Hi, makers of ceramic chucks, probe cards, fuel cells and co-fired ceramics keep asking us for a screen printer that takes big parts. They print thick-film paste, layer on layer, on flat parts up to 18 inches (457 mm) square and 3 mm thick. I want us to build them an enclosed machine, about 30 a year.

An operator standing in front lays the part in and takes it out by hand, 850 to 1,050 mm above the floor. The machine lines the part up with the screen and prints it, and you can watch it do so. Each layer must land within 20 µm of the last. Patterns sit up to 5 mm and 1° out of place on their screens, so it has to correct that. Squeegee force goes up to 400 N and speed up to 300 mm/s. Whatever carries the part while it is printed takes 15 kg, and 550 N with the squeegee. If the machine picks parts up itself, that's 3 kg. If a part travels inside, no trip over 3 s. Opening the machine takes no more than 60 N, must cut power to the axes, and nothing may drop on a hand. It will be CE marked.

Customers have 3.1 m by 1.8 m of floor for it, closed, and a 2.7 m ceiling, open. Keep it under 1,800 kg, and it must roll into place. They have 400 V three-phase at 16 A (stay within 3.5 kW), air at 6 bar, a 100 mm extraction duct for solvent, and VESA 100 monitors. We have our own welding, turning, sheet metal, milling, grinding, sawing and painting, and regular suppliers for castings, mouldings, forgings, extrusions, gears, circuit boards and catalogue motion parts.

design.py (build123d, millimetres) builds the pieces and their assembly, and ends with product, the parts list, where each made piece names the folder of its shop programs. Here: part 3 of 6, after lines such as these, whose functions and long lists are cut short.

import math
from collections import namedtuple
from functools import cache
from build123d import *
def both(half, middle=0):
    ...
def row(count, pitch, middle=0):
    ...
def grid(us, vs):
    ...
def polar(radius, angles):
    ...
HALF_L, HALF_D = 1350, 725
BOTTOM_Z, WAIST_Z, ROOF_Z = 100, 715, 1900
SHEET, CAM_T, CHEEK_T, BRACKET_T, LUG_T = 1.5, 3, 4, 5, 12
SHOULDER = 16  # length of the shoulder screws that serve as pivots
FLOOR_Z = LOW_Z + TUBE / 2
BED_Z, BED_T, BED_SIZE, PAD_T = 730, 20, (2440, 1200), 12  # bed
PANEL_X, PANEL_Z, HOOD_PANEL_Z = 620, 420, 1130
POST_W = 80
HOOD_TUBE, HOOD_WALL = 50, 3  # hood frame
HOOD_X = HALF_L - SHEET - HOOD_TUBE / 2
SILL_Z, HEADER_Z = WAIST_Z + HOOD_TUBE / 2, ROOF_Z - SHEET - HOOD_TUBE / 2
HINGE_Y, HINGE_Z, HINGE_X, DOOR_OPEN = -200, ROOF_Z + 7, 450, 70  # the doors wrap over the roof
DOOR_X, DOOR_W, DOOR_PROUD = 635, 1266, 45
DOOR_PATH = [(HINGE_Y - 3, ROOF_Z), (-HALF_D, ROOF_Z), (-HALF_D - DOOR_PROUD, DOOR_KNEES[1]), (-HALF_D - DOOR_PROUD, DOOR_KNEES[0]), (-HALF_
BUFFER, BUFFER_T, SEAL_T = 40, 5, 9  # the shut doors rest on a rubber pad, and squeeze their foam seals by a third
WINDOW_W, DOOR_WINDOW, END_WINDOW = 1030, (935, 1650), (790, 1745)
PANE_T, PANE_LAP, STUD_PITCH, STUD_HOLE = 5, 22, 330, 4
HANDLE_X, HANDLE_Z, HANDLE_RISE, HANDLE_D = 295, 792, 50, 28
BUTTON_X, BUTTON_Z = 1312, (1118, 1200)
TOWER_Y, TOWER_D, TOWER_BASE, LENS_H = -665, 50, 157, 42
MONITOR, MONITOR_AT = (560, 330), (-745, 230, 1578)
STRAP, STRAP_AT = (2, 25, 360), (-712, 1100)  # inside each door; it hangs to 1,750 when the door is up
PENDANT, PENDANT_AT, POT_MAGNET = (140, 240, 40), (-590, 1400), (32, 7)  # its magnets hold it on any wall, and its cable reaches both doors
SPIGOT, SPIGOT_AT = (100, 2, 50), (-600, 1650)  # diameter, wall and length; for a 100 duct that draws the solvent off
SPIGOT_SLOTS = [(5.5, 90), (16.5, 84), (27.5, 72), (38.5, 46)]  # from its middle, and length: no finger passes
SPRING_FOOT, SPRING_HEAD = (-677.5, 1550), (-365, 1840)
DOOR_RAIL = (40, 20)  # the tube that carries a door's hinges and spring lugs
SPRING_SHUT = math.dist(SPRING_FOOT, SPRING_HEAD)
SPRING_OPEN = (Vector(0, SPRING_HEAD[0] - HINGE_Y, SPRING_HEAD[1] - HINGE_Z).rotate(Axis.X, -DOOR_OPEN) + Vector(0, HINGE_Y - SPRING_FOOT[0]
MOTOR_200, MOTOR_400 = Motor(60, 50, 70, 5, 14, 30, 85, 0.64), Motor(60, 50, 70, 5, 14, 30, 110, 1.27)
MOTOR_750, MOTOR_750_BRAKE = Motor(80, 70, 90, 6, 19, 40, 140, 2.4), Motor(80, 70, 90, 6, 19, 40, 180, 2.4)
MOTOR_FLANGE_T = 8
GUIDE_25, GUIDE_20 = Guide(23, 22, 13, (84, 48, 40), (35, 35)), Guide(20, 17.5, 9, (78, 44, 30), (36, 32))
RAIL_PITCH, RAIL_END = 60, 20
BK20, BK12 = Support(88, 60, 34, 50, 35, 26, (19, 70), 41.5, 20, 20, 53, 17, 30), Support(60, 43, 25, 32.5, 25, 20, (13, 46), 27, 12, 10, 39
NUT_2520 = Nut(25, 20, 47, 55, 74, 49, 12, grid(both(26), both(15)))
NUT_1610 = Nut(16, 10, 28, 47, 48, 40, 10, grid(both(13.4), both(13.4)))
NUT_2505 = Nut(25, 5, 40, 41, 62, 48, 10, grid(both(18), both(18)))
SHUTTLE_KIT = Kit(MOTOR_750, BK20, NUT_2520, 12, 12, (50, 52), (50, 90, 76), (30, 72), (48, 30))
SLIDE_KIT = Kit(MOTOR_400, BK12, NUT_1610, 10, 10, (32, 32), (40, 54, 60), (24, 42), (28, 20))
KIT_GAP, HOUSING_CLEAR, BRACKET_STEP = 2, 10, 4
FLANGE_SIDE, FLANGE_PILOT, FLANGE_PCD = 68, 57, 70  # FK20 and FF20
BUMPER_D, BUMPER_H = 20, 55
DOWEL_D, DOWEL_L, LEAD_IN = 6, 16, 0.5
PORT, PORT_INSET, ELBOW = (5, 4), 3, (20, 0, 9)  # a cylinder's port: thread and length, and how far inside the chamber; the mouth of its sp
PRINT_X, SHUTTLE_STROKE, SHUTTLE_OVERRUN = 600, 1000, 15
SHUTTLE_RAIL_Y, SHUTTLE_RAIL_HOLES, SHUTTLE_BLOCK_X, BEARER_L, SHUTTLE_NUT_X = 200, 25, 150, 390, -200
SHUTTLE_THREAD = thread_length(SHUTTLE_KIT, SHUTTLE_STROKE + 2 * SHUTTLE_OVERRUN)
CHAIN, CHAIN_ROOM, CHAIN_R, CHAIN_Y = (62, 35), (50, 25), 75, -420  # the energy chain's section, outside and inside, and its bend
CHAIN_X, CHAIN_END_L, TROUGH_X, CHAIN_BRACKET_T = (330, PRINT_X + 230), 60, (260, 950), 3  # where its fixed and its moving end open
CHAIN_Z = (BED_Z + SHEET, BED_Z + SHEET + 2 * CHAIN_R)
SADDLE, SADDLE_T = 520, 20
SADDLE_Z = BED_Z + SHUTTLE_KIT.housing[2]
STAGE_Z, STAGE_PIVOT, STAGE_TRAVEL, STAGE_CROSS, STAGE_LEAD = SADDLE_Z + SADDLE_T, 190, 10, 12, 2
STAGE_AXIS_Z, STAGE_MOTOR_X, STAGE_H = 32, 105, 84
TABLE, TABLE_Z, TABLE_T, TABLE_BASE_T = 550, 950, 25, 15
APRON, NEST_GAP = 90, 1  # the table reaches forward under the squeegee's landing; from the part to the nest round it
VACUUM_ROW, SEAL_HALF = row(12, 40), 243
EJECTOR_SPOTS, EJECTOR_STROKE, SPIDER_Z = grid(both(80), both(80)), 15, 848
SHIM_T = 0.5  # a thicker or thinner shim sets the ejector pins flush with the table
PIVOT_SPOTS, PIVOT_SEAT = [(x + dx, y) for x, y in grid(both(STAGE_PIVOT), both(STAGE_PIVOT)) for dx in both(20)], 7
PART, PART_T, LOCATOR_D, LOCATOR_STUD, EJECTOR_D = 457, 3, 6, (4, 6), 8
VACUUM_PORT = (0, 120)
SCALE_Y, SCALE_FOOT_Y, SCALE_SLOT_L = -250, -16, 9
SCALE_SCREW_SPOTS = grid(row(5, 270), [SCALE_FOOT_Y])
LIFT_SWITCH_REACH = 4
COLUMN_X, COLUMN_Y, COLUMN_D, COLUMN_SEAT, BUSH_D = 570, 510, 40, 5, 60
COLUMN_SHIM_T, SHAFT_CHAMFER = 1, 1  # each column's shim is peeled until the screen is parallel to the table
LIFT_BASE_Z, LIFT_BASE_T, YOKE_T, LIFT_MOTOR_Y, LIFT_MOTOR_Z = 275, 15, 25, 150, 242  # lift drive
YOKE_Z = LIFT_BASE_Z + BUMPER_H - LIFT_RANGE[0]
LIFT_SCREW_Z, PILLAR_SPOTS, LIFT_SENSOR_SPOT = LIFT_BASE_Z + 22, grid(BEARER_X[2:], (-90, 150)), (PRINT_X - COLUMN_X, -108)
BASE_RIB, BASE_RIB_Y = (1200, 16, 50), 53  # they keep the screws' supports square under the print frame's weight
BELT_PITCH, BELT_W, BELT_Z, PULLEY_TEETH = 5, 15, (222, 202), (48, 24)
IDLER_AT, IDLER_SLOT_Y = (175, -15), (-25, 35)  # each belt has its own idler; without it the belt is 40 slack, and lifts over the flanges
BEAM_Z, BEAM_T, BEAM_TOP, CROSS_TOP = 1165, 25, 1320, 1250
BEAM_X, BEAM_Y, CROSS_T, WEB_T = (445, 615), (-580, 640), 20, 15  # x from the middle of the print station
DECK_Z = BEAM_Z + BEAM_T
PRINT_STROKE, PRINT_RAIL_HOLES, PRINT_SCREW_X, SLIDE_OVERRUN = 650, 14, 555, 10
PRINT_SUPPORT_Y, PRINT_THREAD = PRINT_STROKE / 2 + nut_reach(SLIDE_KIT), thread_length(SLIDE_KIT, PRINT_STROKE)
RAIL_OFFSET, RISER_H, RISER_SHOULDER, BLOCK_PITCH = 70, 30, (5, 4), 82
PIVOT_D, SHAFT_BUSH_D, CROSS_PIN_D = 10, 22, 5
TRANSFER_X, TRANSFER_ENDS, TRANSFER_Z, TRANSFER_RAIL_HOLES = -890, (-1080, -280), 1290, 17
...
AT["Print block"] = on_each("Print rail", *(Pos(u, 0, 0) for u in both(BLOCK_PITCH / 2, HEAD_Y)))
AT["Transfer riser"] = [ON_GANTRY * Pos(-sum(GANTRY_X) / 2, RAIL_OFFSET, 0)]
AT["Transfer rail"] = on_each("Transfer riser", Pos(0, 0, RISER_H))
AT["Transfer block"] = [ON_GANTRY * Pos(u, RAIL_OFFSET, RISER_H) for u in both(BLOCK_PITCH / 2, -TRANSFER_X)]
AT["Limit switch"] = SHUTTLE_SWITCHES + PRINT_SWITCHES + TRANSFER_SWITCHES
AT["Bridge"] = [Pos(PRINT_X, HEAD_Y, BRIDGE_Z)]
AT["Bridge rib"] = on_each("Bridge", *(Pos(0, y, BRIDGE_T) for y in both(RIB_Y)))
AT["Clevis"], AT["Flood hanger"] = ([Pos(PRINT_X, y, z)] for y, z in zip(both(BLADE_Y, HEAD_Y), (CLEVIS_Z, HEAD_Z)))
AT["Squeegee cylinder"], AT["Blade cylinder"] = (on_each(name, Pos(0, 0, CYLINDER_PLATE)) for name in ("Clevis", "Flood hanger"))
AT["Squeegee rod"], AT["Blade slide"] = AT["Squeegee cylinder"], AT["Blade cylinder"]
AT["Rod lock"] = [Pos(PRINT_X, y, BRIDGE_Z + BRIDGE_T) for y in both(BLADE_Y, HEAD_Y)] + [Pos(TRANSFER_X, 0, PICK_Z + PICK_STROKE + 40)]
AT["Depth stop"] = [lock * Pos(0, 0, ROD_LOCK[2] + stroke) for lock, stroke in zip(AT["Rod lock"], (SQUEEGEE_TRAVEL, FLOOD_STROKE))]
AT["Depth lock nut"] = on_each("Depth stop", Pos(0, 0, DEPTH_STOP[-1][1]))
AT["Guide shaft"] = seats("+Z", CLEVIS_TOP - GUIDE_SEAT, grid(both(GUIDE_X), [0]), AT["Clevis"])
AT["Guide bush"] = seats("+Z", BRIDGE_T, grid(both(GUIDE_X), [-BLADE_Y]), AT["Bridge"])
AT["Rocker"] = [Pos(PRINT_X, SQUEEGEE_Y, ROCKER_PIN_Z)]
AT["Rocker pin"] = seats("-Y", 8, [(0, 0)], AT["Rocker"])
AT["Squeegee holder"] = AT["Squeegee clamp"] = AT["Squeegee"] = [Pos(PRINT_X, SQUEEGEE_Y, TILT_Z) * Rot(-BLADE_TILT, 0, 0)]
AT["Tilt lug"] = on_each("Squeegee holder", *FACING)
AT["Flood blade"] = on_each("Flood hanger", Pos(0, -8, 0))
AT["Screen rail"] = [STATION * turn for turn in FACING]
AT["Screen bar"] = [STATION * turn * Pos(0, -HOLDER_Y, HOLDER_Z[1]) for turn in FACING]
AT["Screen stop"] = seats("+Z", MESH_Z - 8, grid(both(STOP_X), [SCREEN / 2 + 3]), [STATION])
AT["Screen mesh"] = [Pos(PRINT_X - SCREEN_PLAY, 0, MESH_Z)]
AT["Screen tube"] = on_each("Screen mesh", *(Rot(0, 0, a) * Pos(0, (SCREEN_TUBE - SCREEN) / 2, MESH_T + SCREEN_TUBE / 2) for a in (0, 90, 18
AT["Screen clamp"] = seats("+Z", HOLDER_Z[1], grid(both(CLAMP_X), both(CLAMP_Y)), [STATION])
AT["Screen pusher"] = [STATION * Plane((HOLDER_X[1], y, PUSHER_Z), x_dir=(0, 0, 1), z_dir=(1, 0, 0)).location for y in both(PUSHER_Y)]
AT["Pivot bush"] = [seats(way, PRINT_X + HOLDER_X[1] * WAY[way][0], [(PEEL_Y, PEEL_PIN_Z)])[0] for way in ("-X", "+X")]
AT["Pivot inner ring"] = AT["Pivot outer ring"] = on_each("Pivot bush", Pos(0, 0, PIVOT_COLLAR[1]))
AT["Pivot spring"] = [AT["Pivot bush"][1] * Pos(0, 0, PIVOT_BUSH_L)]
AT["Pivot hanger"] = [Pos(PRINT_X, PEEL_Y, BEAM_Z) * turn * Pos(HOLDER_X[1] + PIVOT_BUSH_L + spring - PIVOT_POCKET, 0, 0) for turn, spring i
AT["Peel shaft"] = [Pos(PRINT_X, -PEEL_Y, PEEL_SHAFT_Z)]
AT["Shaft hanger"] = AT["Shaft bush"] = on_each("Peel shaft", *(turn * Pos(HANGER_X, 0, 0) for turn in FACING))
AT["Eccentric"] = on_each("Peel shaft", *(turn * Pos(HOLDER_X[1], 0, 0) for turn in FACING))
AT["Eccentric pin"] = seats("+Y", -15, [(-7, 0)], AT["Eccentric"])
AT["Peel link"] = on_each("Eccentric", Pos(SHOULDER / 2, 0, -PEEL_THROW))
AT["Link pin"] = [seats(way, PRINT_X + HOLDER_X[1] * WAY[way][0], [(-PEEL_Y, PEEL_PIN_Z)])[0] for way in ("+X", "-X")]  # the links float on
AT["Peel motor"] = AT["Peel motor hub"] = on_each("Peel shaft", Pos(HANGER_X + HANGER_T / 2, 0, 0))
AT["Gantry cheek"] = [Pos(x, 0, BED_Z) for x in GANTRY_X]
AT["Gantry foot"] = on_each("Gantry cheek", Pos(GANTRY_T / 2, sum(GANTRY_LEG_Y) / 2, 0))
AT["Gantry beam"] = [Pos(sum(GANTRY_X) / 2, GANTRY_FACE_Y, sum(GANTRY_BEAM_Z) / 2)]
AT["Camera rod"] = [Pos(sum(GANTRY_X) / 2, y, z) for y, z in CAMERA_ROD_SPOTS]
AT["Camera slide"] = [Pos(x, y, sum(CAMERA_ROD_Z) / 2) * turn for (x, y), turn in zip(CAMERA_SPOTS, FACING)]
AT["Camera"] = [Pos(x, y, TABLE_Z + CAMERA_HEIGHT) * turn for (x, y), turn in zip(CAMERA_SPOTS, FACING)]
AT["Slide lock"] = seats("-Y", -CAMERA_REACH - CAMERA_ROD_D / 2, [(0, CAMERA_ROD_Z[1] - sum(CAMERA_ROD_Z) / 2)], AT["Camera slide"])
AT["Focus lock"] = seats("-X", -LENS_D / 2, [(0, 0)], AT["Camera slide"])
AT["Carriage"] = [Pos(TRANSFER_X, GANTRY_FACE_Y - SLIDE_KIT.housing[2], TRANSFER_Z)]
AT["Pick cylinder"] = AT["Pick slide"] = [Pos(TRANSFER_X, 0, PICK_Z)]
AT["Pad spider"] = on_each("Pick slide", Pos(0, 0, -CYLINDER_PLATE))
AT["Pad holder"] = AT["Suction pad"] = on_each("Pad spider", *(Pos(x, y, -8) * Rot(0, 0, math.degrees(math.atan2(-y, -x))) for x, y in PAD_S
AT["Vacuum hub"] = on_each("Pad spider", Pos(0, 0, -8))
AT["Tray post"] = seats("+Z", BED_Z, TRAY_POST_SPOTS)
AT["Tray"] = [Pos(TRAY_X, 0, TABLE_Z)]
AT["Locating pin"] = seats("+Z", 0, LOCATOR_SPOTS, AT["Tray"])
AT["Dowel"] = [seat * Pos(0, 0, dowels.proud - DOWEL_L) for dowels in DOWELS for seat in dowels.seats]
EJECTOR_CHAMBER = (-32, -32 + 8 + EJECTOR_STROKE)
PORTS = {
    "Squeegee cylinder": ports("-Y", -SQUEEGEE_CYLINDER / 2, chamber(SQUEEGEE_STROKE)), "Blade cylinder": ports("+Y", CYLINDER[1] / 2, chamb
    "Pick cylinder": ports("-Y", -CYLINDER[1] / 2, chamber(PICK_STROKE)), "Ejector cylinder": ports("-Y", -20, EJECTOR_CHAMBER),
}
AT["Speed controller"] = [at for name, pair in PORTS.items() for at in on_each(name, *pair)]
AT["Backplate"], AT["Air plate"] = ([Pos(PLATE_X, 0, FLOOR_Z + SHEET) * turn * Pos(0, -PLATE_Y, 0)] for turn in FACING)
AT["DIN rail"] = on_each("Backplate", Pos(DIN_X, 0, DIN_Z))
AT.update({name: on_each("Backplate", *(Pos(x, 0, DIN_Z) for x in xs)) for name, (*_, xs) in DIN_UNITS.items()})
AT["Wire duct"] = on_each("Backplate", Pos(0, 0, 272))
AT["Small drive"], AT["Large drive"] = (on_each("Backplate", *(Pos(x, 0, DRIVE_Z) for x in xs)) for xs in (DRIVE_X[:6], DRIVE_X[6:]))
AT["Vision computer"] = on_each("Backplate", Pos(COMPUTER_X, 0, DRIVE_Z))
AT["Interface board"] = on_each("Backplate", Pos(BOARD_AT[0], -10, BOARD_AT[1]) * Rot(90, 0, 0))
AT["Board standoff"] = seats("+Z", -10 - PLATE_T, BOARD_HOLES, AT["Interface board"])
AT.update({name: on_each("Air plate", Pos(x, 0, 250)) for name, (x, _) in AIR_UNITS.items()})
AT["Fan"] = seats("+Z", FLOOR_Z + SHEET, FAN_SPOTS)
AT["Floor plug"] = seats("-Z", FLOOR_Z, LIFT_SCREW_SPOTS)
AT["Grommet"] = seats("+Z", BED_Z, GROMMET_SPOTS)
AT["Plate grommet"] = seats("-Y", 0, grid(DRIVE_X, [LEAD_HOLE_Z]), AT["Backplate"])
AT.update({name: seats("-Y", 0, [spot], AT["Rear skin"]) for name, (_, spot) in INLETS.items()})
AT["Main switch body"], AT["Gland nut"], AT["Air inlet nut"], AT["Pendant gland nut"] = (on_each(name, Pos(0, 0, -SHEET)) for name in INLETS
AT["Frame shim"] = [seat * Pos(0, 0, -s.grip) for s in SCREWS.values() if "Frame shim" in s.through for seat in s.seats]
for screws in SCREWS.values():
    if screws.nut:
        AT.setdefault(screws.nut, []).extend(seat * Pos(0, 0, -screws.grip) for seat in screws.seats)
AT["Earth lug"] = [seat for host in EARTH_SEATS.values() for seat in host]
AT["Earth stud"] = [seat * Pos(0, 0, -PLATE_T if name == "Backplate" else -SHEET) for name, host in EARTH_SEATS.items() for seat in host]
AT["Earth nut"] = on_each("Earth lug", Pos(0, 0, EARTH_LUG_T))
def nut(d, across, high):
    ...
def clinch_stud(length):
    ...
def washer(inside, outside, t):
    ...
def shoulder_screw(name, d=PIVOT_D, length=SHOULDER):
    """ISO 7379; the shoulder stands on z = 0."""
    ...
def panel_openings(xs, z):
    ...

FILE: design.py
def stud_holes(axis, span, window):
    bore(STUD_HOLE, axis, span, grid(row(4, STUD_PITCH), (window[0] - PANE_LAP / 2, window[1] + PANE_LAP / 2)))


def end_wall(name, side):
    """An end of the hood; its flanges are the white posts and the strip of roof beside the doors."""
    reach, face = -side * POST_W, (0, -side * SHEET)
    with BuildPart() as p:
        leaf(folded, [(reach, HALF_D), (0, HALF_D), (0, -HALF_D), (reach, -HALF_D)][::-side], "Z", (WAIST_Z, ROOF_Z - 2 * SHEET))
        leaf(folded, [(reach, ROOF_Z), (0, ROOF_Z), (0, END_WINDOW[1])][::-side], "Y", both(HALF_D - 2 * SHEET))
        pad((WINDOW_W, END_WINDOW[1] - END_WINDOW[0]), 8, "X", face, [(0, sum(END_WINDOW) / 2)], CUT)
        break_edges(p, Select.LAST)
        stud_holes("X", face, END_WINDOW)
        bore(22.4, "Y", (-HALF_D, SHEET - HALF_D), grid([side * (BUTTON_X - HALF_L)], BUTTON_Z))
        if side < 0:
            bore(22, "Z", (ROOF_Z - SHEET, ROOF_Z), [(HALF_L - HOOD_X, TOWER_Y)])
        else:
            bore(22.4, "X", face, [tuple(AT["Stop bezel"][0].position)[1:]])
        screw_holes(p, name)
    return p.part


@cache
def make_left_wall():
    return end_wall("Left wall", -1)


@cache
def make_right_wall():
    return end_wall("Right wall", 1)


@cache
def make_roof():
    with BuildPart() as p:
        block(both(HALF_L - POST_W), (HINGE_Y + 3, HALF_D - SHEET), (-SHEET, 0))
        pad((64, 100), 3, "Z", (-SHEET, 0), [(at.position.X, HINGE_Y) for at in AT["Hinge leaf"]], CUT)
        earth_holes("Roof")
        screw_holes(p, "Roof")
        break_edges(p)
    return p.part


@cache
def make_rear_wall():
    with BuildPart() as p:
        block(both(HALF_L - POST_W), (0, SHEET), (WAIST_Z, ROOF_Z))
        panel_openings(both(PANEL_X), HOOD_PANEL_Z)
        bore(22.4, "Y", (0, SHEET), [(0, BUTTON_Z[1])])
        for rise, length in SPIGOT_SLOTS:
            pad((length, 8), 4, "Y", (0, SHEET), [(SPIGOT_AT[0], z) for z in both(rise, SPIGOT_AT[1])], CUT)
        earth_holes("Rear wall")
        break_edges(p)
    return p.part


@cache
def make_extraction_spigot():
    d, wall, length = SPIGOT
    return washer(d - 2 * wall, d, length)


@cache
def make_door_buffer():
    with BuildPart() as p:
        pad((BUFFER, BUFFER), 4, "Z", (0, BUFFER_T))
    return p.part


@cache
def make_door_seal():
    with BuildPart() as p:
        block(both(DOOR_W / 2), (-SEAL_T, 0), (0, 25))
    return p.part


def button_bezel(name):
    """A 22 mm pushbutton body with its contact block."""
    with BuildPart() as p:
        turned([(0, -45), (9, -45), (9, -14), (11, -14), (11, 0), (15, 0), (14, 4), (11, 4), (11, 1), (0, 1)])
    thread(name, Location(), 22, 0, 14, 1, male=True)
    return p.part


@cache
def make_start_bezel():
    return button_bezel("Start bezel")


@cache
def make_stop_bezel():
    return button_bezel("Stop bezel")


@cache
def make_start_button():
    with BuildPart() as p:
        turned([(0, 1), (11, 1), (11, 4), (13, 4), (13, 10), (11, 12), (0, 12)])
    return p.part


@cache
def make_stop_button():
    with BuildPart() as p:
        turned([(0, 1), (11, 1), (11, 16), (20, 18), (20, 25), (14, 30), (0, 31)])
    return p.part


@cache
def make_button_nut():
    thread("Button nut", Location(), 22, -6, 0, 1)
    return nut(22, 27, 6)


@cache
def make_tower_base():
    r = TOWER_D / 2
    with BuildPart() as p:
        turned([(5, 1.5), (11, 1.5), (11, 0), (r, 0), (r, 4), (14, 4), (14, 28), (10, 32), (10, 96), (r, 108), (r, TOWER_BASE), (0, TOWER_BASE), (0, 110), (5, 110)])
        screw_holes(p, "Tower base")
    return p.part


def tower_lens(edge):
    with BuildPart() as p:
        rod(TOWER_D, "Z", (0, LENS_H))
        fillet(p.edges().sort_by(Axis.Z)[-1], edge)
    return p.part


@cache
def make_green_lamp():
    return tower_lens(1)


@cache
def make_amber_lamp():
    return tower_lens(1)


@cache
def make_red_lamp():
    return tower_lens(5)


@cache
def make_monitor():
    with BuildPart() as p:
        pad(MONITOR, 5, "Y", (0, 16))
        pad((360, 220), 20, "Y", (16, 40))
        block(both(MONITOR[0] / 2 - 8), (0, 2), both(MONITOR[1] / 2 - 8), CUT)
        screw_holes(p, "Monitor")
    return p.part


@cache
def make_monitor_screen():
    with BuildPart() as p:
        block(both(MONITOR[0] / 2 - 8), (0, 2), both(MONITOR[1] / 2 - 8))
    return p.part


@cache
def make_monitor_bracket():
    top = HEADER_Z - HOOD_TUBE / 2 - MONITOR_AT[2]
    with BuildPart() as p:
        folded([(60, top), (0, top), (0, -65)], "X", both(65), BRACKET_T)
        screw_holes(p, "Monitor bracket")
    return p.part


PENDANT_SCREEN = (both(45), (-95, 55), (PENDANT[2] - 2, PENDANT[2]))


@cache
def make_pendant():
    with BuildPart() as p:
        pad(PENDANT[:2], 20, "Z", (0, PENDANT[2]))
        fillet(p.edges().group_by(Axis.Z)[-1], 6)
        block(*PENDANT_SCREEN, CUT)
        rod(20, "Z", (PENDANT[2], PENDANT[2] + 8), [(-30, 86)])
        tap(p, "Pendant", MAGNET_SEATS, 5, 8)
    return p.part


@cache
def make_pendant_magnet():
    d, t = POT_MAGNET
    with BuildPart() as p:
        turned([(0, -8), (2.5, -8), (2.5, 0), (d / 2, 0), (d / 2, t), (0, t)])
    thread("Pendant magnet", Location(), 5, 0, 8, male=True)
    return p.part


@cache
def make_pendant_screen():
    with BuildPart() as p:
        block(*PENDANT_SCREEN)
    return p.part


@cache
def make_pendant_stop():
    with BuildPart() as p:
        rod(16, "Z", (PENDANT[2], PENDANT[2] + 8), [(25, 86)])
        rod(32, "Z", (PENDANT[2] + 8, PENDANT[2] + 20), [(25, 86)])
        fillet(p.edges().group_by(Axis.Z)[-1], 4)
    return p.part


@cache
def make_door_switch():
    with BuildPart() as p:
        pad((13, 88), 2, "Y", (-25, 0))
        screw_holes(p, "Door switch")
    return p.part


# ---- Doors


@cache
def make_door_skin():
    front = (-HALF_D - DOOR_PROUD, SHEET - HALF_D - DOOR_PROUD)
    with BuildPart() as p:
        folded(DOOR_PATH, "X", both(DOOR_W / 2))
        pad((WINDOW_W, DOOR_WINDOW[1] - DOOR_WINDOW[0]), 8, "Y", front, [(0, sum(DOOR_WINDOW) / 2)], CUT)
        stud_holes("Y", front, DOOR_WINDOW)
        screw_holes(p, "Door skin")
        earth_holes("Door skin")
        break_edges(p)
    return p.part


@cache
def make_door_cheek():
    edge = beside(DOOR_PATH, SHEET)
    back, low, high = HINGE_Y - 10, HEADER_Z - HOOD_TUBE / 2 + BUFFER_T, -695
    with BuildPart() as p:
        prism([(back, edge[0][1]), *((*c, 2 * SHEET) for c in edge[1:-1]), (high, edge[-1][1]), (high, low, 30), (back, low, 15)], "X", both(CHEEK_T / 2))
        tap(p, "Door cheek", seats("+X", CHEEK_T / 2, [STRAP_AT]), 5, CHEEK_T)
        screw_holes(p, "Door cheek")
    return p.part


@cache
def make_door_rail():
    with BuildPart() as p:
        square_tube(DOOR_RAIL, HOOD_WALL, "X", DOOR_W - 2 * CHEEK_T)
        screw_holes(p, "Door rail")
    return p.part


@cache
def make_spring_lug():
    """Its heel reaches under the door's rail; both sides are welded to the rail's front and underside."""
    top, back = ROOF_Z - SHEET - SPRING_HEAD[1], HINGE_Y - 50 - SPRING_HEAD[0]
    seat, heel = top - DOOR_RAIL[1], back + DOOR_RAIL[0] - 2 * HOOD_WALL
    with BuildPart() as p:
        prism([(-16, top), (-16, -32, 15), (heel, seat - 8), (heel, seat), (back, seat, 5), (back, top)], "X", both(LUG_T / 2))
        tap(p, "Spring lug", seats("+X", LUG_T / 2, [(0, 0)]), *SHOULDER_THREAD[PIVOT_D])
    return p.part


def spring_eye(z):
    rod(20, "X", both(SHOULDER / 2 - 0.3), [(0, z)])
    bore(10.05, "X", both(SHOULDER), [(0, z)])


@cache
def make_gas_spring_rod():
    piston = SPRING_SHUT - 45
    with BuildPart() as p:
        rod(10, "Z", (6, piston))
        rod(18.9, "Z", (piston - 8, piston))
        spring_eye(0)
    return p.part


@cache
def make_gas_spring_tube():
    gland = SPRING_SHUT - 53 - (SPRING_OPEN - SPRING_SHUT)
    with BuildPart() as p:
        rod(22, "Z", (gland - 20, SPRING_SHUT - 30))
        rod(10, "Z", (SPRING_SHUT - 30, SPRING_SHUT - 6))
        bore(19, "Z", (gland, SPRING_SHUT - 40))
        bore(10.1, "Z", (gland - 20, gland))
        spring_eye(SPRING_SHUT)
    return p.part


@cache
def make_door_stay():
    """Open underneath, so that it clips on over the rod. It tips under the tube's end when the door is fully up; pushed straight, it lets the tube slide in again. Drawn straight"""
    high = SPRING_SHUT - 75
    with BuildPart() as p:
        rod(15, "Z", (10.1, 20))
        rod(28, "Z", (20, high))
        pad((10, 30), 5, "Z", (10.1, 24), [(0, 10)], CUT)
        pad((24, 44), 12, "Z", (24, high), [(0, 10)], CUT)
        block(both(15), (4, 15), (10.1, high), CUT)
    return p.part


@cache
def make_spring_foot_pin():
    return shoulder_screw("Spring foot pin")


@cache
def make_spring_head_pin():
    return shoulder_screw("Spring head pin")


@cache
def make_hinge_leaf():
    with BuildPart() as p:
        block(both(30), (7.5, 38), (-7 - SHEET, -2))
        for x in both(22.5):
            rod(13, "X", both(7.5, x))
            block(both(7.5, x), (0, 8), (-6, -2))
        rod(6, "X", both(30))
        screw_holes(p, "Hinge leaf")
    return p.part


@cache
def make_door_leaf():
    with BuildPart() as p:
        block(both(30), (-38, -7.5), (-7, -2))
        rod(13, "X", both(14.9))
        block(both(14.9), (-8, 0), (-6, -2))
        bore(6.08, "X", both(15))
        screw_holes(p, "Door leaf")
    return p.part


def pane(name):
    with BuildPart() as p:
        pad((WINDOW_W + 2 * PANE_LAP, 2 * PANE_EDGE[name] + PANE_LAP - 2), 5, "Y", (0, PANE_T))
        bore(7, "Y", (0, PANE_T), grid(row(4, STUD_PITCH), both(PANE_EDGE[name])))
    return p.part


@cache
def make_door_pane():
    return pane("Door pane")


@cache
def make_end_pane():
    return pane("End pane")


@cache
def make_pane_retainer():
    with BuildPart() as p:
        pad((WINDOW_W + 2 * PANE_LAP, 20), 3, "Y", (0, SHEET))
        bore(4.5, "Y", (0, SHEET), STUD_SPOTS)
    return p.part


@cache
def make_pane_stud():
    return clinch_stud(12)


@cache
def make_pane_nut():
    return nut(4, 7, 3.2)


@cache
def make_handle_end():
    """A horn that sweeps out of the door into the bar."""
    rise = HANDLE_RISE - 6
    with BuildPart() as p:
        rod(HANDLE_D + 2, "Z", (0, 6))
        with BuildSketch(Plane.XY.offset(6)):
            Circle(HANDLE_D / 2 + 1)
        revolve(axis=Axis((rise, 0, 6), (0, 1, 0)), revolution_arc=90)
        rod(HANDLE_D + 2, "X", (rise, rise + 10), [(0, HANDLE_RISE)])
        rod(HANDLE_D - 4, "X", (rise, rise + 30), [(0, HANDLE_RISE)])
        screw_holes(p, "Handle end")
    return p.part


@cache
def make_handle_bar():
    span = both(HANDLE_X - HANDLE_RISE - 4)
    with BuildPart() as p:
        rod(HANDLE_D, "X", span, [(0, HANDLE_RISE)])
        bore(HANDLE_D - 4, "X", span, [(0, HANDLE_RISE)])
    return p.part


@cache
def make_door_magnet():
    with BuildPart() as p:
        pad((25, 88), 2, "X", both(6.5))
        screw_holes(p, "Door magnet")
    return p.part


@cache
def make_strap_pin():
    with BuildPart() as p:
        turned([(0, -CHEEK_T), (2.5, -CHEEK_T), (2.5, 0), (4, 0), (4, 3), (8, 3), (8, 6), (0, 6)])
        hexagon(4, (3.5, 6), CUT)
    thread("Strap pin", Location(), 5, 0, CHEEK_T, male=True)
    return p.part


@cache
def make_pull_strap():
    t, width, length = STRAP
    with BuildPart() as p:
        pad((width, length + width), 8, "X", both(t / 2), [(0, -length / 2)])
        bore(11, "X", both(t))
    return p.part


# ---- Motors, screws, supports and guides; each lies along x


def servo_stator(name, m):
    half, corner = m.flange / 2, 0.19 * m.flange
    with BuildPart() as p:
        pad((m.flange, m.flange), 4, "X", (0, MOTOR_FLANGE_T))
        prism([c for turn in range(0, 360, 90) for c in (tuple(Vector(half, v).rotate(Axis.Z, turn))[:2] for v in both(corner))], "X", (MOTOR_FLANGE_T, m.length - 22))
        rod(m.flange - 6, "X", (m.length - 22, m.length))
        turned([(0, -3), (m.pilot / 2 - LEAD_IN, -3), (m.pilot / 2 - 0.01, LEAD_IN - 3), (m.pilot / 2 - 0.01, 0), (0, 0)], "X")
        block((m.length - 48, m.length - 24), both(9), (half, half + 12))
        bore(m.shaft_d + 0.06, "X", (-3, m.length - 8))
        bore(0.45 * m.flange + 1, "X", (15.95, m.length - 29.95))
        screw_holes(p, name)
    return p.part


def servo_rotor(m):
    with BuildPart() as p:
        rod(m.shaft_d, "X", (-m.shaft_l, m.length - 10))
        rod(0.45 * m.flange, "X", (16, m.length - 30))
    return p.part


def ball_screw(name, d, length, s, journal_l, end_l):
    with BuildPart() as p:
        turned([(0, -length - s.float_l), (s.float_d / 2, -length - s.float_l), (s.float_d / 2, -length), (d / 2, -length), (d / 2, 0), (s.journal / 2, 0), (s.journal / 2, journal_l),
                (s.end_d / 2, journal_l), (s.end_d / 2, journal_l + end_l - 1), (s.end_d / 2 - 1, journal_l + end_l), (0, journal_l + end_l)], "X")
    thread(name, HANGING, s.journal, -journal_l, 18 - journal_l, 1, male=True)
    return p.part


def kit_screw(name, kit, length):
    return ball_screw(name, kit.nut.screw_d, length, kit.support, kit.support.journal_l, kit.support.end_l)


def ball_nut(name, n):
    with BuildPart() as p:
        rod(n.flange_d, "X", (0, n.flange_t))
        block((0, n.flange_t), both(n.flange_d), both(n.flats / 2), Mode.INTERSECT)
        rod(n.d - 0.02, "X", (-n.length, 0))
        chamfer(p.edges().sort_by(Axis.X)[0], LEAD_IN)
        bore(n.screw_d + 0.1, "X", (-n.length, n.flange_t))
        screw_holes(p, name)
    return p.part


def bearing_rings(d, length, spacer=0):
    """The inner rings and balls of a support unit."""
    with BuildPart() as p:
        rod(1.3 * d, "X", (0, length + spacer))
        rod(1.8 * d, "X", (5, length - 5))
        bore(d, "X", (0, length + spacer))
    return p.part


def bearing_room(d, length, z=0):
    bore(1.3 * d + 0.1, "X", (0, length), [(0, z)])
    bore(1.8 * d + 0.06, "X", (4.97, length - 4.97), [(0, z)])


def pillow_support(name, kit, length, d):
    s = kit.support
    with BuildPart() as p:
        block((0, length), both(s.w / 2), (kit.foot, kit.foot + s.shoulder))
        block((0, length), both(0.29 * s.w), (kit.foot, kit.foot + s.high))
        bearing_room(d, length, axis_height(kit))
        screw_holes(p, name)
    return p.part

def flange_support(name, flange_t, length):
    with BuildPart() as p:
        pad((FLANGE_SIDE, FLANGE_SIDE), 12, "X", (0, flange_t))
        rod(FLANGE_PILOT, "X", (0, length))
        chamfer(p.edges().sort_by(Axis.X)[-1], SHAFT_CHAMFER)
        bearing_room(BK20.journal, length)
        screw_holes(p, name)
    return p.part


def lock_nut(name, d, length):
    with BuildPart() as p:
        pad((1.5 * d, 1.5 * d), 0.4 * d, "X", (0, length))
        bore(d, "X", (0, length))
    thread(name, HANGING, d, -length, 0, 1)
    return p.part


def coupling(d, length, screw_end, motor_end):
    with BuildPart() as p:
        rod(d, "X", (-length / 2, -3))
        rod(d - 4, "X", both(3))
        rod(d, "X", (3, length / 2))
        bore(screw_end, "X", (-length / 2, 0))
        bore(motor_end, "X", (0, length / 2))
    return p.part


def motor_bracket(name, kit):
    face, half = motor_face(kit), kit.support.w / 2 + 2
    with BuildPart() as p:
        block((0, face), both(half), (0, kit.foot - BRACKET_STEP))
        block((0, kit.support.fixed_l), both(half), (0, kit.foot))
        block((face - kit.wall, face), both(half), (0, axis_height(kit) + kit.motor.flange / 2 + 2))
        socket(name, kit.motor.pilot + 0.02, seats("+X", face, [(0, axis_height(kit))]), 4)
        bore(kit.motor.shaft_d + 6, "X", (face - kit.wall, face), [(0, axis_height(kit))])
        screw_holes(p, name)
        dowel_holes(p, name)
    return p.part


def support_riser(name, kit):
    with BuildPart() as p:
        block((0, kit.support.float_l), both(kit.support.w / 2 + 2), (0, kit.foot))
        screw_holes(p, name)
    return p.part


def nut_housing(name, kit):
    length, width, top = kit.housing
    with BuildPart() as p:
        block(both(length / 2), both(width / 2), (HOUSING_CLEAR, top))
        socket(name, kit.nut.d + 0.02, seats("+X", length / 2, [(0, axis_height(kit))]), length)
        screw_holes(p, name)
    return p.part


def screw_buffer(kit):
    """Bonded to a support, round the screw; the ball nut meets it head on."""
    d, length = kit.buffer
    with BuildPart() as p:
        rod(d, "X", (-length, 0))
        bore(kit.nut.screw_d + 2, "X", (-length, 0))
    return p.part


def rail_section(g, gap=0):
    w, waist, h = g.w / 2 + gap, g.w / 2 - 2 + gap, g.h + gap
    side = [(w, 0), (w, 0.3 * g.h + gap), (waist, 0.3 * g.h + 2 + gap), (waist, 0.7 * g.h - 2 - gap), (w, 0.7 * g.h - gap), (w, h)]
    return side + [(-u, v) for u, v in side[::-1]]


def rail_half(holes):
    return (holes - 1) * RAIL_PITCH / 2 + RAIL_END


def guide_rail(name, g, holes):
    with BuildPart() as p:
        prism(rail_section(g), "X", both(rail_half(holes)))
        screw_holes(p, name)
    return p.part


def guide_block(name, g):
    length, width, high = g.block
    with BuildPart() as p:
        block(both(length / 2 - 12), both(width / 2), (5, high))
        block(both(length / 2), both(width / 2 - 0.5), (5, high - 1))
        prism(rail_section(g, 0.03), "X", both(length), CUT)
        screw_holes(p, name)
    return p.part


def rail_riser(name, holes):
    """Dowelled to its beam by a hole and a slot; the rail is pressed against its shoulder."""
    side, (wide, high) = GUIDE_20.w / 2, RISER_SHOULDER
    with BuildPart() as p:
        block(both(rail_half(holes)), (-side, side + wide), (0, RISER_H))
        block(both(rail_half(holes)), (side, side + wide), (RISER_H, RISER_H + high))
        screw_holes(p, name)
        dowel_holes(p, name)
    return p.part


@cache
def make_bumper():
    with BuildPart() as p:
        rod(BUMPER_D, "Z", (0, BUMPER_H))
        screw_holes(p, "Bumper")
    return p.part


@cache
def make_limit_switch():
    with BuildPart() as p:
        pad((26, 10), 2, "Z", (0, 8))
        screw_holes(p, "Limit switch")
    return p.part


@cache
def make_shuttle_motor():
    return servo_stator("Shuttle motor", SHUTTLE_KIT.motor)


@cache
def make_shuttle_rotor():
    return servo_rotor(SHUTTLE_KIT.motor)


@cache
def make_shuttle_motor_bracket():
    return motor_bracket("Shuttle motor bracket", SHUTTLE_KIT)


@cache
def make_shuttle_support_riser():
    return support_riser("Shuttle support riser", SHUTTLE_KIT)


@cache
def make_shuttle_nut_housing():
    return nut_housing("Shuttle nut housing", SHUTTLE_KIT)


@cache
def make_shuttle_buffer():
    return screw_buffer(SHUTTLE_KIT)


@cache
def make_shuttle_fixed_support():
    return pillow_support("Shuttle fixed support", SHUTTLE_KIT, SHUTTLE_KIT.support.fixed_l, SHUTTLE_KIT.support.journal)


@cache
def make_shuttle_floating_support():
    return pillow_support("Shuttle floating support", SHUTTLE_KIT, SHUTTLE_KIT.support.float_l, SHUTTLE_KIT.support.float_d)


@cache
def make_shuttle_fixed_bearing():
    return bearing_rings(SHUTTLE_KIT.support.journal, SHUTTLE_KIT.support.fixed_l, 1)


@cache
def make_shuttle_floating_bearing():
    return bearing_rings(SHUTTLE_KIT.support.float_d, SHUTTLE_KIT.support.float_l)


@cache
def make_shuttle_lock_nut():
    return lock_nut("Shuttle lock nut", SHUTTLE_KIT.support.journal, 11)


@cache
def make_shuttle_coupling():
    return coupling(*SHUTTLE_KIT.coupling, SHUTTLE_KIT.support.end_d, SHUTTLE_KIT.motor.shaft_d)


@cache
def make_slide_motor():
    return servo_stator("Slide motor", SLIDE_KIT.motor)


@cache
def make_slide_rotor():
    return servo_rotor(SLIDE_KIT.motor)


@cache
def make_slide_motor_bracket():
    return motor_bracket("Slide motor bracket", SLIDE_KIT)


@cache
def make_slide_support_riser():
    return support_riser("Slide support riser", SLIDE_KIT)


@cache
def make_slide_nut_housing():
    return nut_housing("Slide nut housing", SLIDE_KIT)


@cache
def make_slide_buffer():
    return screw_buffer(SLIDE_KIT)


@cache
def make_slide_fixed_support():
    return pillow_support("Slide fixed support", SLIDE_KIT, SLIDE_KIT.support.fixed_l, SLIDE_KIT.support.journal)


@cache
def make_slide_floating_support():
    return pillow_support("Slide floating support", SLIDE_KIT, SLIDE_KIT.support.float_l, SLIDE_KIT.support.float_d)


@cache
def make_slide_fixed_bearing():
    return bearing_rings(SLIDE_KIT.support.journal, SLIDE_KIT.support.fixed_l, 1)


@cache
def make_slide_floating_bearing():
    return bearing_rings(SLIDE_KIT.support.float_d, SLIDE_KIT.support.float_l)


@cache
def make_slide_lock_nut():
    return lock_nut("Slide lock nut", SLIDE_KIT.support.journal, 8)


@cache
def make_slide_coupling():
    return coupling(*SLIDE_KIT.coupling, SLIDE_KIT.support.end_d, SLIDE_KIT.motor.shaft_d)


@cache
def make_shuttle_ball_screw():
    return kit_screw("Shuttle ball screw", SHUTTLE_KIT, SHUTTLE_THREAD)


@cache
def make_print_ball_screw():
    return kit_screw("Print ball screw", SLIDE_KIT, PRINT_THREAD)


@cache
def make_transfer_ball_screw():
    return kit_screw("Transfer ball screw", SLIDE_KIT, TRANSFER_THREAD)


@cache
def make_shuttle_ball_nut():
    return ball_nut("Shuttle ball nut", NUT_2520)


@cache
def make_print_ball_nut():
    return ball_nut("Print ball nut", NUT_1610)


@cache
def make_transfer_ball_nut():
    return ball_nut("Transfer ball nut", NUT_1610)


@cache
def make_shuttle_rail():
    return guide_rail("Shuttle rail", GUIDE_25, SHUTTLE_RAIL_HOLES)


@cache
def make_print_rail():
    return guide_rail("Print rail", GUIDE_20, PRINT_RAIL_HOLES)


@cache
def make_transfer_rail():
    return guide_rail("Transfer rail", GUIDE_20, TRANSFER_RAIL_HOLES)


@cache
def make_shuttle_block():
    return guide_block("Shuttle block", GUIDE_25)


@cache
def make_print_block():
    return guide_block("Print block", GUIDE_20)


@cache
def make_transfer_block():
    return guide_block("Transfer block", GUIDE_20)


@cache
def make_print_riser():
    return rail_riser("Print riser", PRINT_RAIL_HOLES)


@cache
def make_transfer_riser():
    return rail_riser("Transfer riser", TRANSFER_RAIL_HOLES)


# ---- Shuttle, alignment stage and table


@cache
def make_saddle_bearer():
    with BuildPart() as p:
        block(both(BEARER_L / 2), both(GUIDE_25.block[1] / 2), (0, SADDLE_Z - BED_Z - GUIDE_25.block[2]))
        screw_holes(p, "Saddle bearer")
    return p.part


@cache
def make_saddle():
    with BuildPart() as p:
        pad((SADDLE, SADDLE), 15, "Z", (0, SADDLE_T))
        bore(60, "Z", (0, SADDLE_T))
        screw_holes(p, "Saddle")
        dowel_holes(p, "Saddle")
    return p.part


@cache
def make_linear_scale():
    """The track lies on top, under its cover strip; the screws go through the foot beside it. The middle one fixes the scale, and the others stand in slots."""
    span = both(SHUTTLE_STROKE / 2 + 60)
    with BuildPart() as p:
        block(span, both(9), (0, 10))
        block(span, (SCALE_FOOT_Y - 7, 0), (0, 4))
        screw_holes(p, "Linear scale")
        pad((SCALE_SLOT_L, CLEARANCE[4]), CLEARANCE[4] / 2, "Z", (0, 4), [(x, y) for x, y in SCALE_SCREW_SPOTS if x], CUT)
    return p.part


@cache
def make_read_head():
    side = -SHUTTLE_RAIL_Y - GUIDE_25.block[1] / 2 - SCALE_Y
    with BuildPart() as p:
        block(both(35), (-9, side - 1), (10.8, 30))
        block(both(35), (side - 8, side - 1), (30, 40))
        block(both(35), (side - 8, side), (40, 62))
        screw_holes(p, "Read head")
    return p.part


@cache
def make_chain_trough():
    half = CHAIN[0] / 2 + 4
    with BuildPart() as p:
        folded([(-half, 30), (-half, 0), (half, 0), (half, 30)], "X", TROUGH_X)
        screw_holes(p, "Chain trough")
    return p.part


@cache
def make_chain_end():
    """The links between the two ends roll with the cables, and are not drawn"""
    with BuildPart() as p:
        block((-CHAIN_END_L, 0), both(CHAIN[0] / 2), (0, 4))
        block((20 - CHAIN_END_L, 0), both(CHAIN[0] / 2), (0, CHAIN[1]))
        block((20 - CHAIN_END_L, 0), both(CHAIN_ROOM[0] / 2), both(CHAIN_ROOM[1] / 2, CHAIN[1] / 2), CUT)
        screw_holes(p, "Chain end")
    return p.part


@cache
def make_chain_bracket():
    top, reach = CHAIN_Z[1] - SADDLE_Z, CHAIN_Y + SADDLE / 2 - CHAIN[0] / 2 - 4
    with BuildPart() as p:
        folded([(0, 0), (0, top), (reach, top)], "X", both(CHAIN_END_L / 2 + 5), CHAIN_BRACKET_T)
        screw_holes(p, "Chain bracket")
    return p.part


def tee(middle, neck, head, low, gap=0):
    """The section of a guide rib, or with a gap that of its groove."""
    side = [(neck + gap, low), (neck + gap, low + 4 - gap), (head + gap, low + 4 - gap), (head + gap, low + 10 + gap)]
    return [(middle + u, v) for u, v in side] + [(middle - u, v) for u, v in side[::-1]]


@cache
def make_stage_base():
    end = 35 + STAGE_TRAVEL
    with BuildPart() as p:
        block((-62, STAGE_MOTOR_X), both(47), (0, 10))
        for y in both(22):
            prism(tee(y, 4, 6, 10), "X", both(end))
        block((-end - 8, -end), both(33), (10, 30))
        block((end, end + 12), both(33), (10, 46))
        block((STAGE_MOTOR_X - 10, STAGE_MOTOR_X), both(31), (10, 63))
        bore(8.04, "X", (end, end + 12), [(0, STAGE_AXIS_Z)])
        bore(MOTOR_200.pilot + 0.02, "X", (STAGE_MOTOR_X - 10, STAGE_MOTOR_X), [(0, STAGE_AXIS_Z)])
        screw_holes(p, "Stage base")
        dowel_holes(p, "Stage base")
    return p.part


@cache
def make_stage_slider():
    end = 22 + STAGE_CROSS
    with BuildPart() as p:
        block(both(35), both(end + 4), (11, 48))
        prism(tee(0, 8, 12, 48), "Y", both(end))
        for y in both(end + 2):
            block(both(12), both(2, y), (48, 62))
        for y in both(22):
            prism(tee(y, 4, 6, 10, 0.03), "X", both(35), CUT)
        bore(12.1, "X", both(35), [(0, STAGE_AXIS_Z)])
    return p.part


@cache
def make_stage_cross_slide():
    with BuildPart() as p:
        block(both(28), both(22), (49, 68))
        prism(tee(0, 8, 12, 48, 0.03), "Y", both(22), CUT)
        bore(30.04, "Z", (64, 68))
        bore(36.1, "Z", (59.97, 64.03))
    return p.part


@cache
def make_stage_pivot():
    with BuildPart() as p:
        turned([(0, 60), (18, 60), (18, 64), (15, 64), (15, 68.03), (28, 68.03), (28, STAGE_H), (0, STAGE_H)])
        screw_holes(p, "Stage pivot")
    return p.part


@cache
def make_stage_ball_screw():
    end, tip = 35 + STAGE_TRAVEL, STAGE_MOTOR_X - MOTOR_200.shaft_l - KIT_GAP
    with BuildPart() as p:
        turned([(0, -30), (6, -30), (6, end - 0.03), (4, end - 0.03), (4, end + 12.03), (7, end + 12.03), (7, end + 16), (4, end + 16), (4, tip), (0, tip)], "X")
    return p.part


@cache
def make_stage_coupling():
    return coupling(26, 24, 8, MOTOR_200.shaft_d)


@cache
def make_stage_motor():
    return servo_stator("Stage motor", MOTOR_200)


@cache
def make_stage_rotor():
    return servo_rotor(MOTOR_200)


@cache
def make_table_base():
    with BuildPart() as p:
        pad((TABLE, TABLE), 10, "Z", (0, TABLE_BASE_T))
        bore(EJECTOR_D, "Z", (0, TABLE_BASE_T), EJECTOR_SPOTS)
        bore(COUNTERBORE[6], "Z", (PIVOT_SEAT, TABLE_BASE_T), PIVOT_SPOTS)
        tap(p, "Table base", seats("-Z", 0, [VACUUM_PORT]), 10, TABLE_BASE_T, 1)
        screw_holes(p, "Table base")
    return p.part


def seal_band(width, span, mode):
    """A band round the vacuum field, measured out from its inner edge."""
    with BuildSketch(face_plane("Z", span[0])) as band:
        RectangleRounded(*[2 * (SEAL_HALF + width)] * 2, 20 + width)
        RectangleRounded(*[2 * SEAL_HALF] * 2, 20, mode=CUT)
    push(band.sketch, "Z", span, mode)


@cache
def make_table_top():
    """Channels in its underside lead the vacuum to a field of fine holes. The O-rings round the field and the ejector pins are squeezed by a fifth."""
    reach = 2 * VACUUM_ROW[-1] + 10
    with BuildPart() as p:
        pad((TABLE, TABLE + APRON), 10, "Z", (0, TABLE_T), [(0, -APRON / 2)])
        pad((reach, 8), 4, "Z", (0, 12), grid([0], VACUUM_ROW), CUT)
        block(both(7), both(VACUUM_ROW[-1]), (0, 12), CUT)
        seal_band(4.5, (0, 2.4), CUT)
        bore(2, "Z", (12, TABLE_T), grid(VACUUM_ROW, VACUUM_ROW))
        bore(EJECTOR_D + 0.5, "Z", (0, TABLE_T), EJECTOR_SPOTS)
        bore(15.2, "Z", (0, 1.6), EJECTOR_SPOTS)
        screw_holes(p, "Table top")
    return p.part


@cache
def make_nest():
    """Flush with the part, so that the squeegee lands, prints and lifts on one level. Thinner parts lie on a porous underlay, and other sizes have their own nest."""
    with BuildPart() as p:
        pad((TABLE, TABLE + APRON), 10, "Z", (0, PART_T), [(0, -APRON / 2)])
        pad([PART + 2 * NEST_GAP] * 2, NEST_GAP, "Z", (0, PART_T), mode=CUT)
        screw_holes(p, "Nest")
    return p.part


@cache
def make_table_seal():
    with BuildPart() as p:
        seal_band(3, (0, 3), Mode.ADD)
        fillet(p.edges().filter_by(Plane.XY), 1.4)
    return p.part


@cache
def make_ejector_seal():
    with BuildPart() as p:
        Torus(6.5, 1)
    return p.part


@cache
def make_pivot_seal():
    return washer(6.7, 10, 1)


@cache
def make_ejector_shim():
    return washer(6.1, 12, SHIM_T)


@cache
def make_locating_pin():
    (d, length), r = LOCATOR_STUD, LOCATOR_D / 2
    with BuildPart() as p:
        turned([(0, -length), (d / 2, -length), (d / 2, 0), (r, 0), (r, 1.5), (r - 0.5, 2), (0, 2)])
        hexagon(2, (0, 2), CUT)
    thread("Locating pin", Location(), d, 0, length, male=True)
    return p.part


@cache
def make_vacuum_fitting():
    with BuildPart() as p:
        hexagon(14, (0, 6))
        rod(13, "Z", (6, 20))
        rod(10, "Z", (-8, 0))
        bore(6, "Z", (-8, 20))
    thread("Vacuum fitting", Location(), 10, 0, 8, 1, male=True)
    return p.part


@cache
def make_ejector_cylinder():
    with BuildPart() as p:
        pad((40, 40), 4, "Z", (-40, 0))
        bore(25, "Z", EJECTOR_CHAMBER)
        tap(p, "Ejector cylinder", PORTS["Ejector cylinder"], *PORT)
        bore(12.06, "Z", (-40, -32))
        screw_holes(p, "Ejector cylinder")
    return p.part


@cache
def make_ejector_rod():
    with BuildPart() as p:
        rod(12, "Z", (SPIDER_Z + SHIM_T - STAGE_Z - STAGE_H, -24))
        rod(24.94, "Z", (-32, -24))
        screw_holes(p, "Ejector rod")
    return p.part


def cross_plate(name, spots, hub, arm):
    """An X of four arms with a hub, 8 thick, hanging under z = 0."""
    x, y = spots[-1]
    with BuildPart() as p:
        prism([c for sx, sy in ((1, 1), (-1, 1), (-1, -1), (1, -1)) for c in [(sx * (x + arm), sy * (y - arm), 8), (sx * (x + arm), sy * (y + arm), 8), (sx * (x - arm), sy * (y + arm), 8)][:: sx * sy]
               + [(0, sy * hub, 20) if sx == sy else (sx * hub, 0, 20)]], "Z", (-8, 0))
        if name == "Pad spider":
            tap(p, name, seats("-Z", -8, [*spots, (0, 0)]), 8, 8)
        screw_holes(p, name)
    return p.part


@cache
def make_ejector_spider():
    return cross_plate("Ejector spider", EJECTOR_SPOTS, 30, 11)


@cache
def make_ejector_pin():
    with BuildPart() as p:
        rod(EJECTOR_D - 0.05, "Z", (0, TABLE_Z - SPIDER_Z))
        chamfer(p.edges().filter_by(GeomType.CIRCLE), 0.5)
        screw_holes(p, "Ejector pin")
    return p.part


@cache
def make_substrate():
    with BuildPart() as p:
        block(both(PART / 2), both(PART / 2), (0, PART_T))
    return p.part


# ---- Lift


@cache
def make_lift_pillar():
    with BuildPart() as p:
        rod(40, "Z", (0, LIFT_BASE_Z - LIFT_BASE_T - FLOOR_Z))
        screw_holes(p, "Lift pillar")
        dowel_holes(p, "Lift pillar")
    return p.part


@cache
def make_lift_base():
    end, through = COLUMN_X + 55, (-LIFT_BASE_T, 0)
    with BuildPart() as p:
        prism([(-end, -130, 15), (end, -130, 15), (end, 105, 15), (380, 185, 30), (90, 225, 30), (-90, 225, 30), (-380, 185, 30), (-end, 105, 15)], "Z", through)
        pad((90, 100), 8, "Z", through, [(0, LIFT_MOTOR_Y)], CUT)
        pad((11, 25), 5.5, "Z", through, [(x, y + LIFT_MOTOR_Y) for x, y in TENSION_SPOTS], CUT)
        pad((11, IDLER_SLOT_Y[1] - IDLER_SLOT_Y[0] + 11), 5.5, "Z", through, grid(both(IDLER_AT[0]), [sum(IDLER_SLOT_Y) / 2]), CUT)
        socket("Lift base", FLANGE_PILOT + 0.04, seats("+Z", 0, grid(both(COLUMN_X), [0])), LIFT_BASE_T)
        tap(p, "Lift base", seats("+Z", 0, [(-COLUMN_X, LIFT_SENSOR_SPOT[1])]), 12, LIFT_BASE_T, 1)
        screw_holes(p, "Lift base")
        dowel_holes(p, "Lift base")
    return p.part


@cache
def make_base_rib():
    with BuildPart() as p:
        Box(*BASE_RIB, align=(Align.CENTER, Align.CENTER, Align.MIN))
        screw_holes(p, "Base rib")
    return p.part


@cache
def make_lift_motor_plate():
    floor = LIFT_MOTOR_Z - LIFT_BASE_Z + LIFT_BASE_T
    with BuildPart() as p:
        pad((150, 112), 8, "Z", (-25, 0))
        pad((88, 88), 7, "Z", (floor, 0), mode=CUT)
        socket("Lift motor plate", MOTOR_750.pilot + 0.02, seats("+Z", floor, [(0, 0)]), 25 + floor)
        screw_holes(p, "Lift motor plate")
    return p.part


@cache
def make_lift_motor():
    return servo_stator("Lift motor", MOTOR_750_BRAKE)


@cache
def make_lift_rotor():
    return servo_rotor(MOTOR_750_BRAKE)


@cache
def make_lift_ball_screw():
    return ball_screw("Lift ball screw", NUT_2505.screw_d, BED_Z - BED_T - 9 - LIFT_SCREW_Z, BK20._replace(float_l=20), 64, 41)


@cache
def make_lift_ball_nut():
    return ball_nut("Lift ball nut", NUT_2505)


@cache
def make_lift_fixed_support():
    return flange_support("Lift fixed support", LIFT_SCREW_Z - LIFT_BASE_Z, 52)


@cache
def make_lift_fixed_bearing():
    return bearing_rings(BK20.journal, 52, 1)


@cache
def make_lift_floating_support():
    return flange_support("Lift floating support", 9, 20)


@cache
def make_lift_floating_bearing():
    return bearing_rings(BK20.float_d, 20)


@cache
def make_lift_lock_nut():
    return lock_nut("Lift lock nut", BK20.journal, 10)


def pulley_radius(teeth):
    """HTD 5M: the tips lie 0.57 under the pitch line."""
    return teeth * BELT_PITCH / (2 * math.pi) - 0.57


def pulley(teeth, levels, shaft):
    r = pulley_radius(teeth)
    with BuildPart() as p:
        for z in levels:
            rod(2 * r, "Z", both(8.5, z))
            bore(3.1, "Z", both(8.5, z), polar(r - 0.6, [k * 360 / teeth for k in range(teeth)]))
            for flange in both(9.25, z):
                rod(2 * r + 7, "Z", both(0.75, flange))
        bore(shaft, "Z", (min(levels) - 10, max(levels) + 10))
    return p.part


@cache
def make_screw_pulley():
    return pulley(PULLEY_TEETH[0], [0], BK20.end_d)


@cache
def make_motor_pulley():
    return pulley(PULLEY_TEETH[1], BELT_Z, MOTOR_750.shaft_d)


@cache
def make_idler_pulley():
    """Wide enough for either belt."""
    r, span = pulley_radius(PULLEY_TEETH[1]), (BELT_Z[1] - 8.5, BELT_Z[0] + 8.5)
    with BuildPart() as p:
        rod(2 * r, "Z", span)
        bore(3.1, "Z", span, polar(r - 0.6, range(0, 360, 360 // PULLEY_TEETH[1])))
        bore(12.05, "Z", span)
        bore(20, "Z", (span[0], span[0] + 4))
    return p.part


@cache
def make_idler_stud():
    low, high, top = BELT_Z[1] - 8.5, BELT_Z[0] + 8.55, LIFT_BASE_Z - LIFT_BASE_T
    with BuildPart() as p:
        turned([(0, low), (9, low), (9, low + 3.95), (6, low + 3.95), (6, high), (10, high), (10, top - 10), (15, top - 10), (15, top), (0, top)])
        screw_holes(p, "Idler stud")
    return p.part


@cache
def make_lift_belt():
    """Round the screw's pulley, the idler and the motor's pulley. Drawn without its teeth"""
    large, small = (pulley_radius(teeth) for teeth in PULLEY_TEETH)
    wheels = [(Vector(0, 0), large), (Vector(COLUMN_X - IDLER_AT[0], IDLER_AT[1]), small), (Vector(COLUMN_X, LIFT_MOTOR_Y), small)]
    runs = list(zip(wheels, wheels[1:] + wheels[:1]))
    outward = [(b - a).normalized().rotate(Axis.Z, -math.degrees(math.acos((r - s) / (b - a).length))) for (a, r), (b, s) in runs]
    with BuildPart() as p:
        for back, mode in ((1.7, Mode.ADD), (0, CUT)):
            with BuildSketch():
                with BuildLine():
                    for ((a, r), (b, s)), before, after in zip(runs, outward[-1:] + outward, outward):
                        ThreePointArc(*(a + way * (r + back) for way in (before, (before + after).normalized(), after)))
                        Line(a + after * (r + back), b + after * (s + back))
                make_face()
            extrude(amount=BELT_W / 2, both=True, mode=mode)
    return p.part


@cache
def make_yoke():
    with BuildPart() as p:
        pad((90, 2 * COLUMN_Y + 70), 15, "Z", (0, YOKE_T))
        bore(NUT_2505.d + 0.02, "Z", (0, YOKE_T))
        socket("Yoke", COLUMN_D + 0.04, seats("+Z", YOKE_T, grid([0], both(COLUMN_Y))), COLUMN_SEAT)
        screw_holes(p, "Yoke")
    return p.part


def guide_shaft(name, d, length):
    with BuildPart() as p:
        rod(d, "Z", (0, length))
        chamfer(p.edges().filter_by(GeomType.CIRCLE), SHAFT_CHAMFER)
        screw_holes(p, name)
    return p.part


@cache
def make_column():
    return guide_shaft("Column", COLUMN_D, BEAM_Z - YOKE_Z - YOKE_T + 2 * COLUMN_SEAT - COLUMN_SHIM_T)


@cache
def make_column_shim():
    return washer(CLEARANCE[12], COLUMN_D - 2 * SHAFT_CHAMFER, COLUMN_SHIM_T)


@cache
def make_column_bush():
    r = BUSH_D / 2
    with BuildPart() as p:
        turned([(COLUMN_D / 2 + 0.02, -13), (r, -13), (r, 0), (48, 0), (48, 13), (r, 13), (r, 139), (r - 2, 141), (COLUMN_D / 2 + 0.02, 141)])
        screw_holes(p, "Column bush")
    return p.part


@cache
def make_lift_switch():
    """It trips 1 before the yoke meets its bumper."""
    with BuildPart() as p:
        rod(12, "Z", (-12, BUMPER_H + 1 - LIFT_SWITCH_REACH))
        hexagon(17, (0, 4))
    thread("Lift switch", Location(), 12, 0, 12, 1, male=True)
    return p.part


def beam_plate(name, side):
    with BuildPart() as p:
        block([side * x for x in BEAM_X], BEAM_Y, (0, BEAM_T))
        socket(name, COLUMN_D + 0.04, seats("-Z", 0, grid([side * COLUMN_X], both(COLUMN_Y))), COLUMN_SEAT)
        screw_holes(p, name)
        dowel_holes(p, name)
    return p.part


@cache
def make_left_beam():
    return beam_plate("Left beam", -1)


@cache
def make_right_beam():
    return beam_plate("Right beam", 1)


@cache
def make_beam_web():
    with BuildPart() as p:
        block(both(WEB_T / 2, WEB_X), both(BEAM_Y[1] - BEAM_MID), (0, BEAM_TOP - DECK_Z - SHEET))
        screw_holes(p, "Beam web")
    return p.part
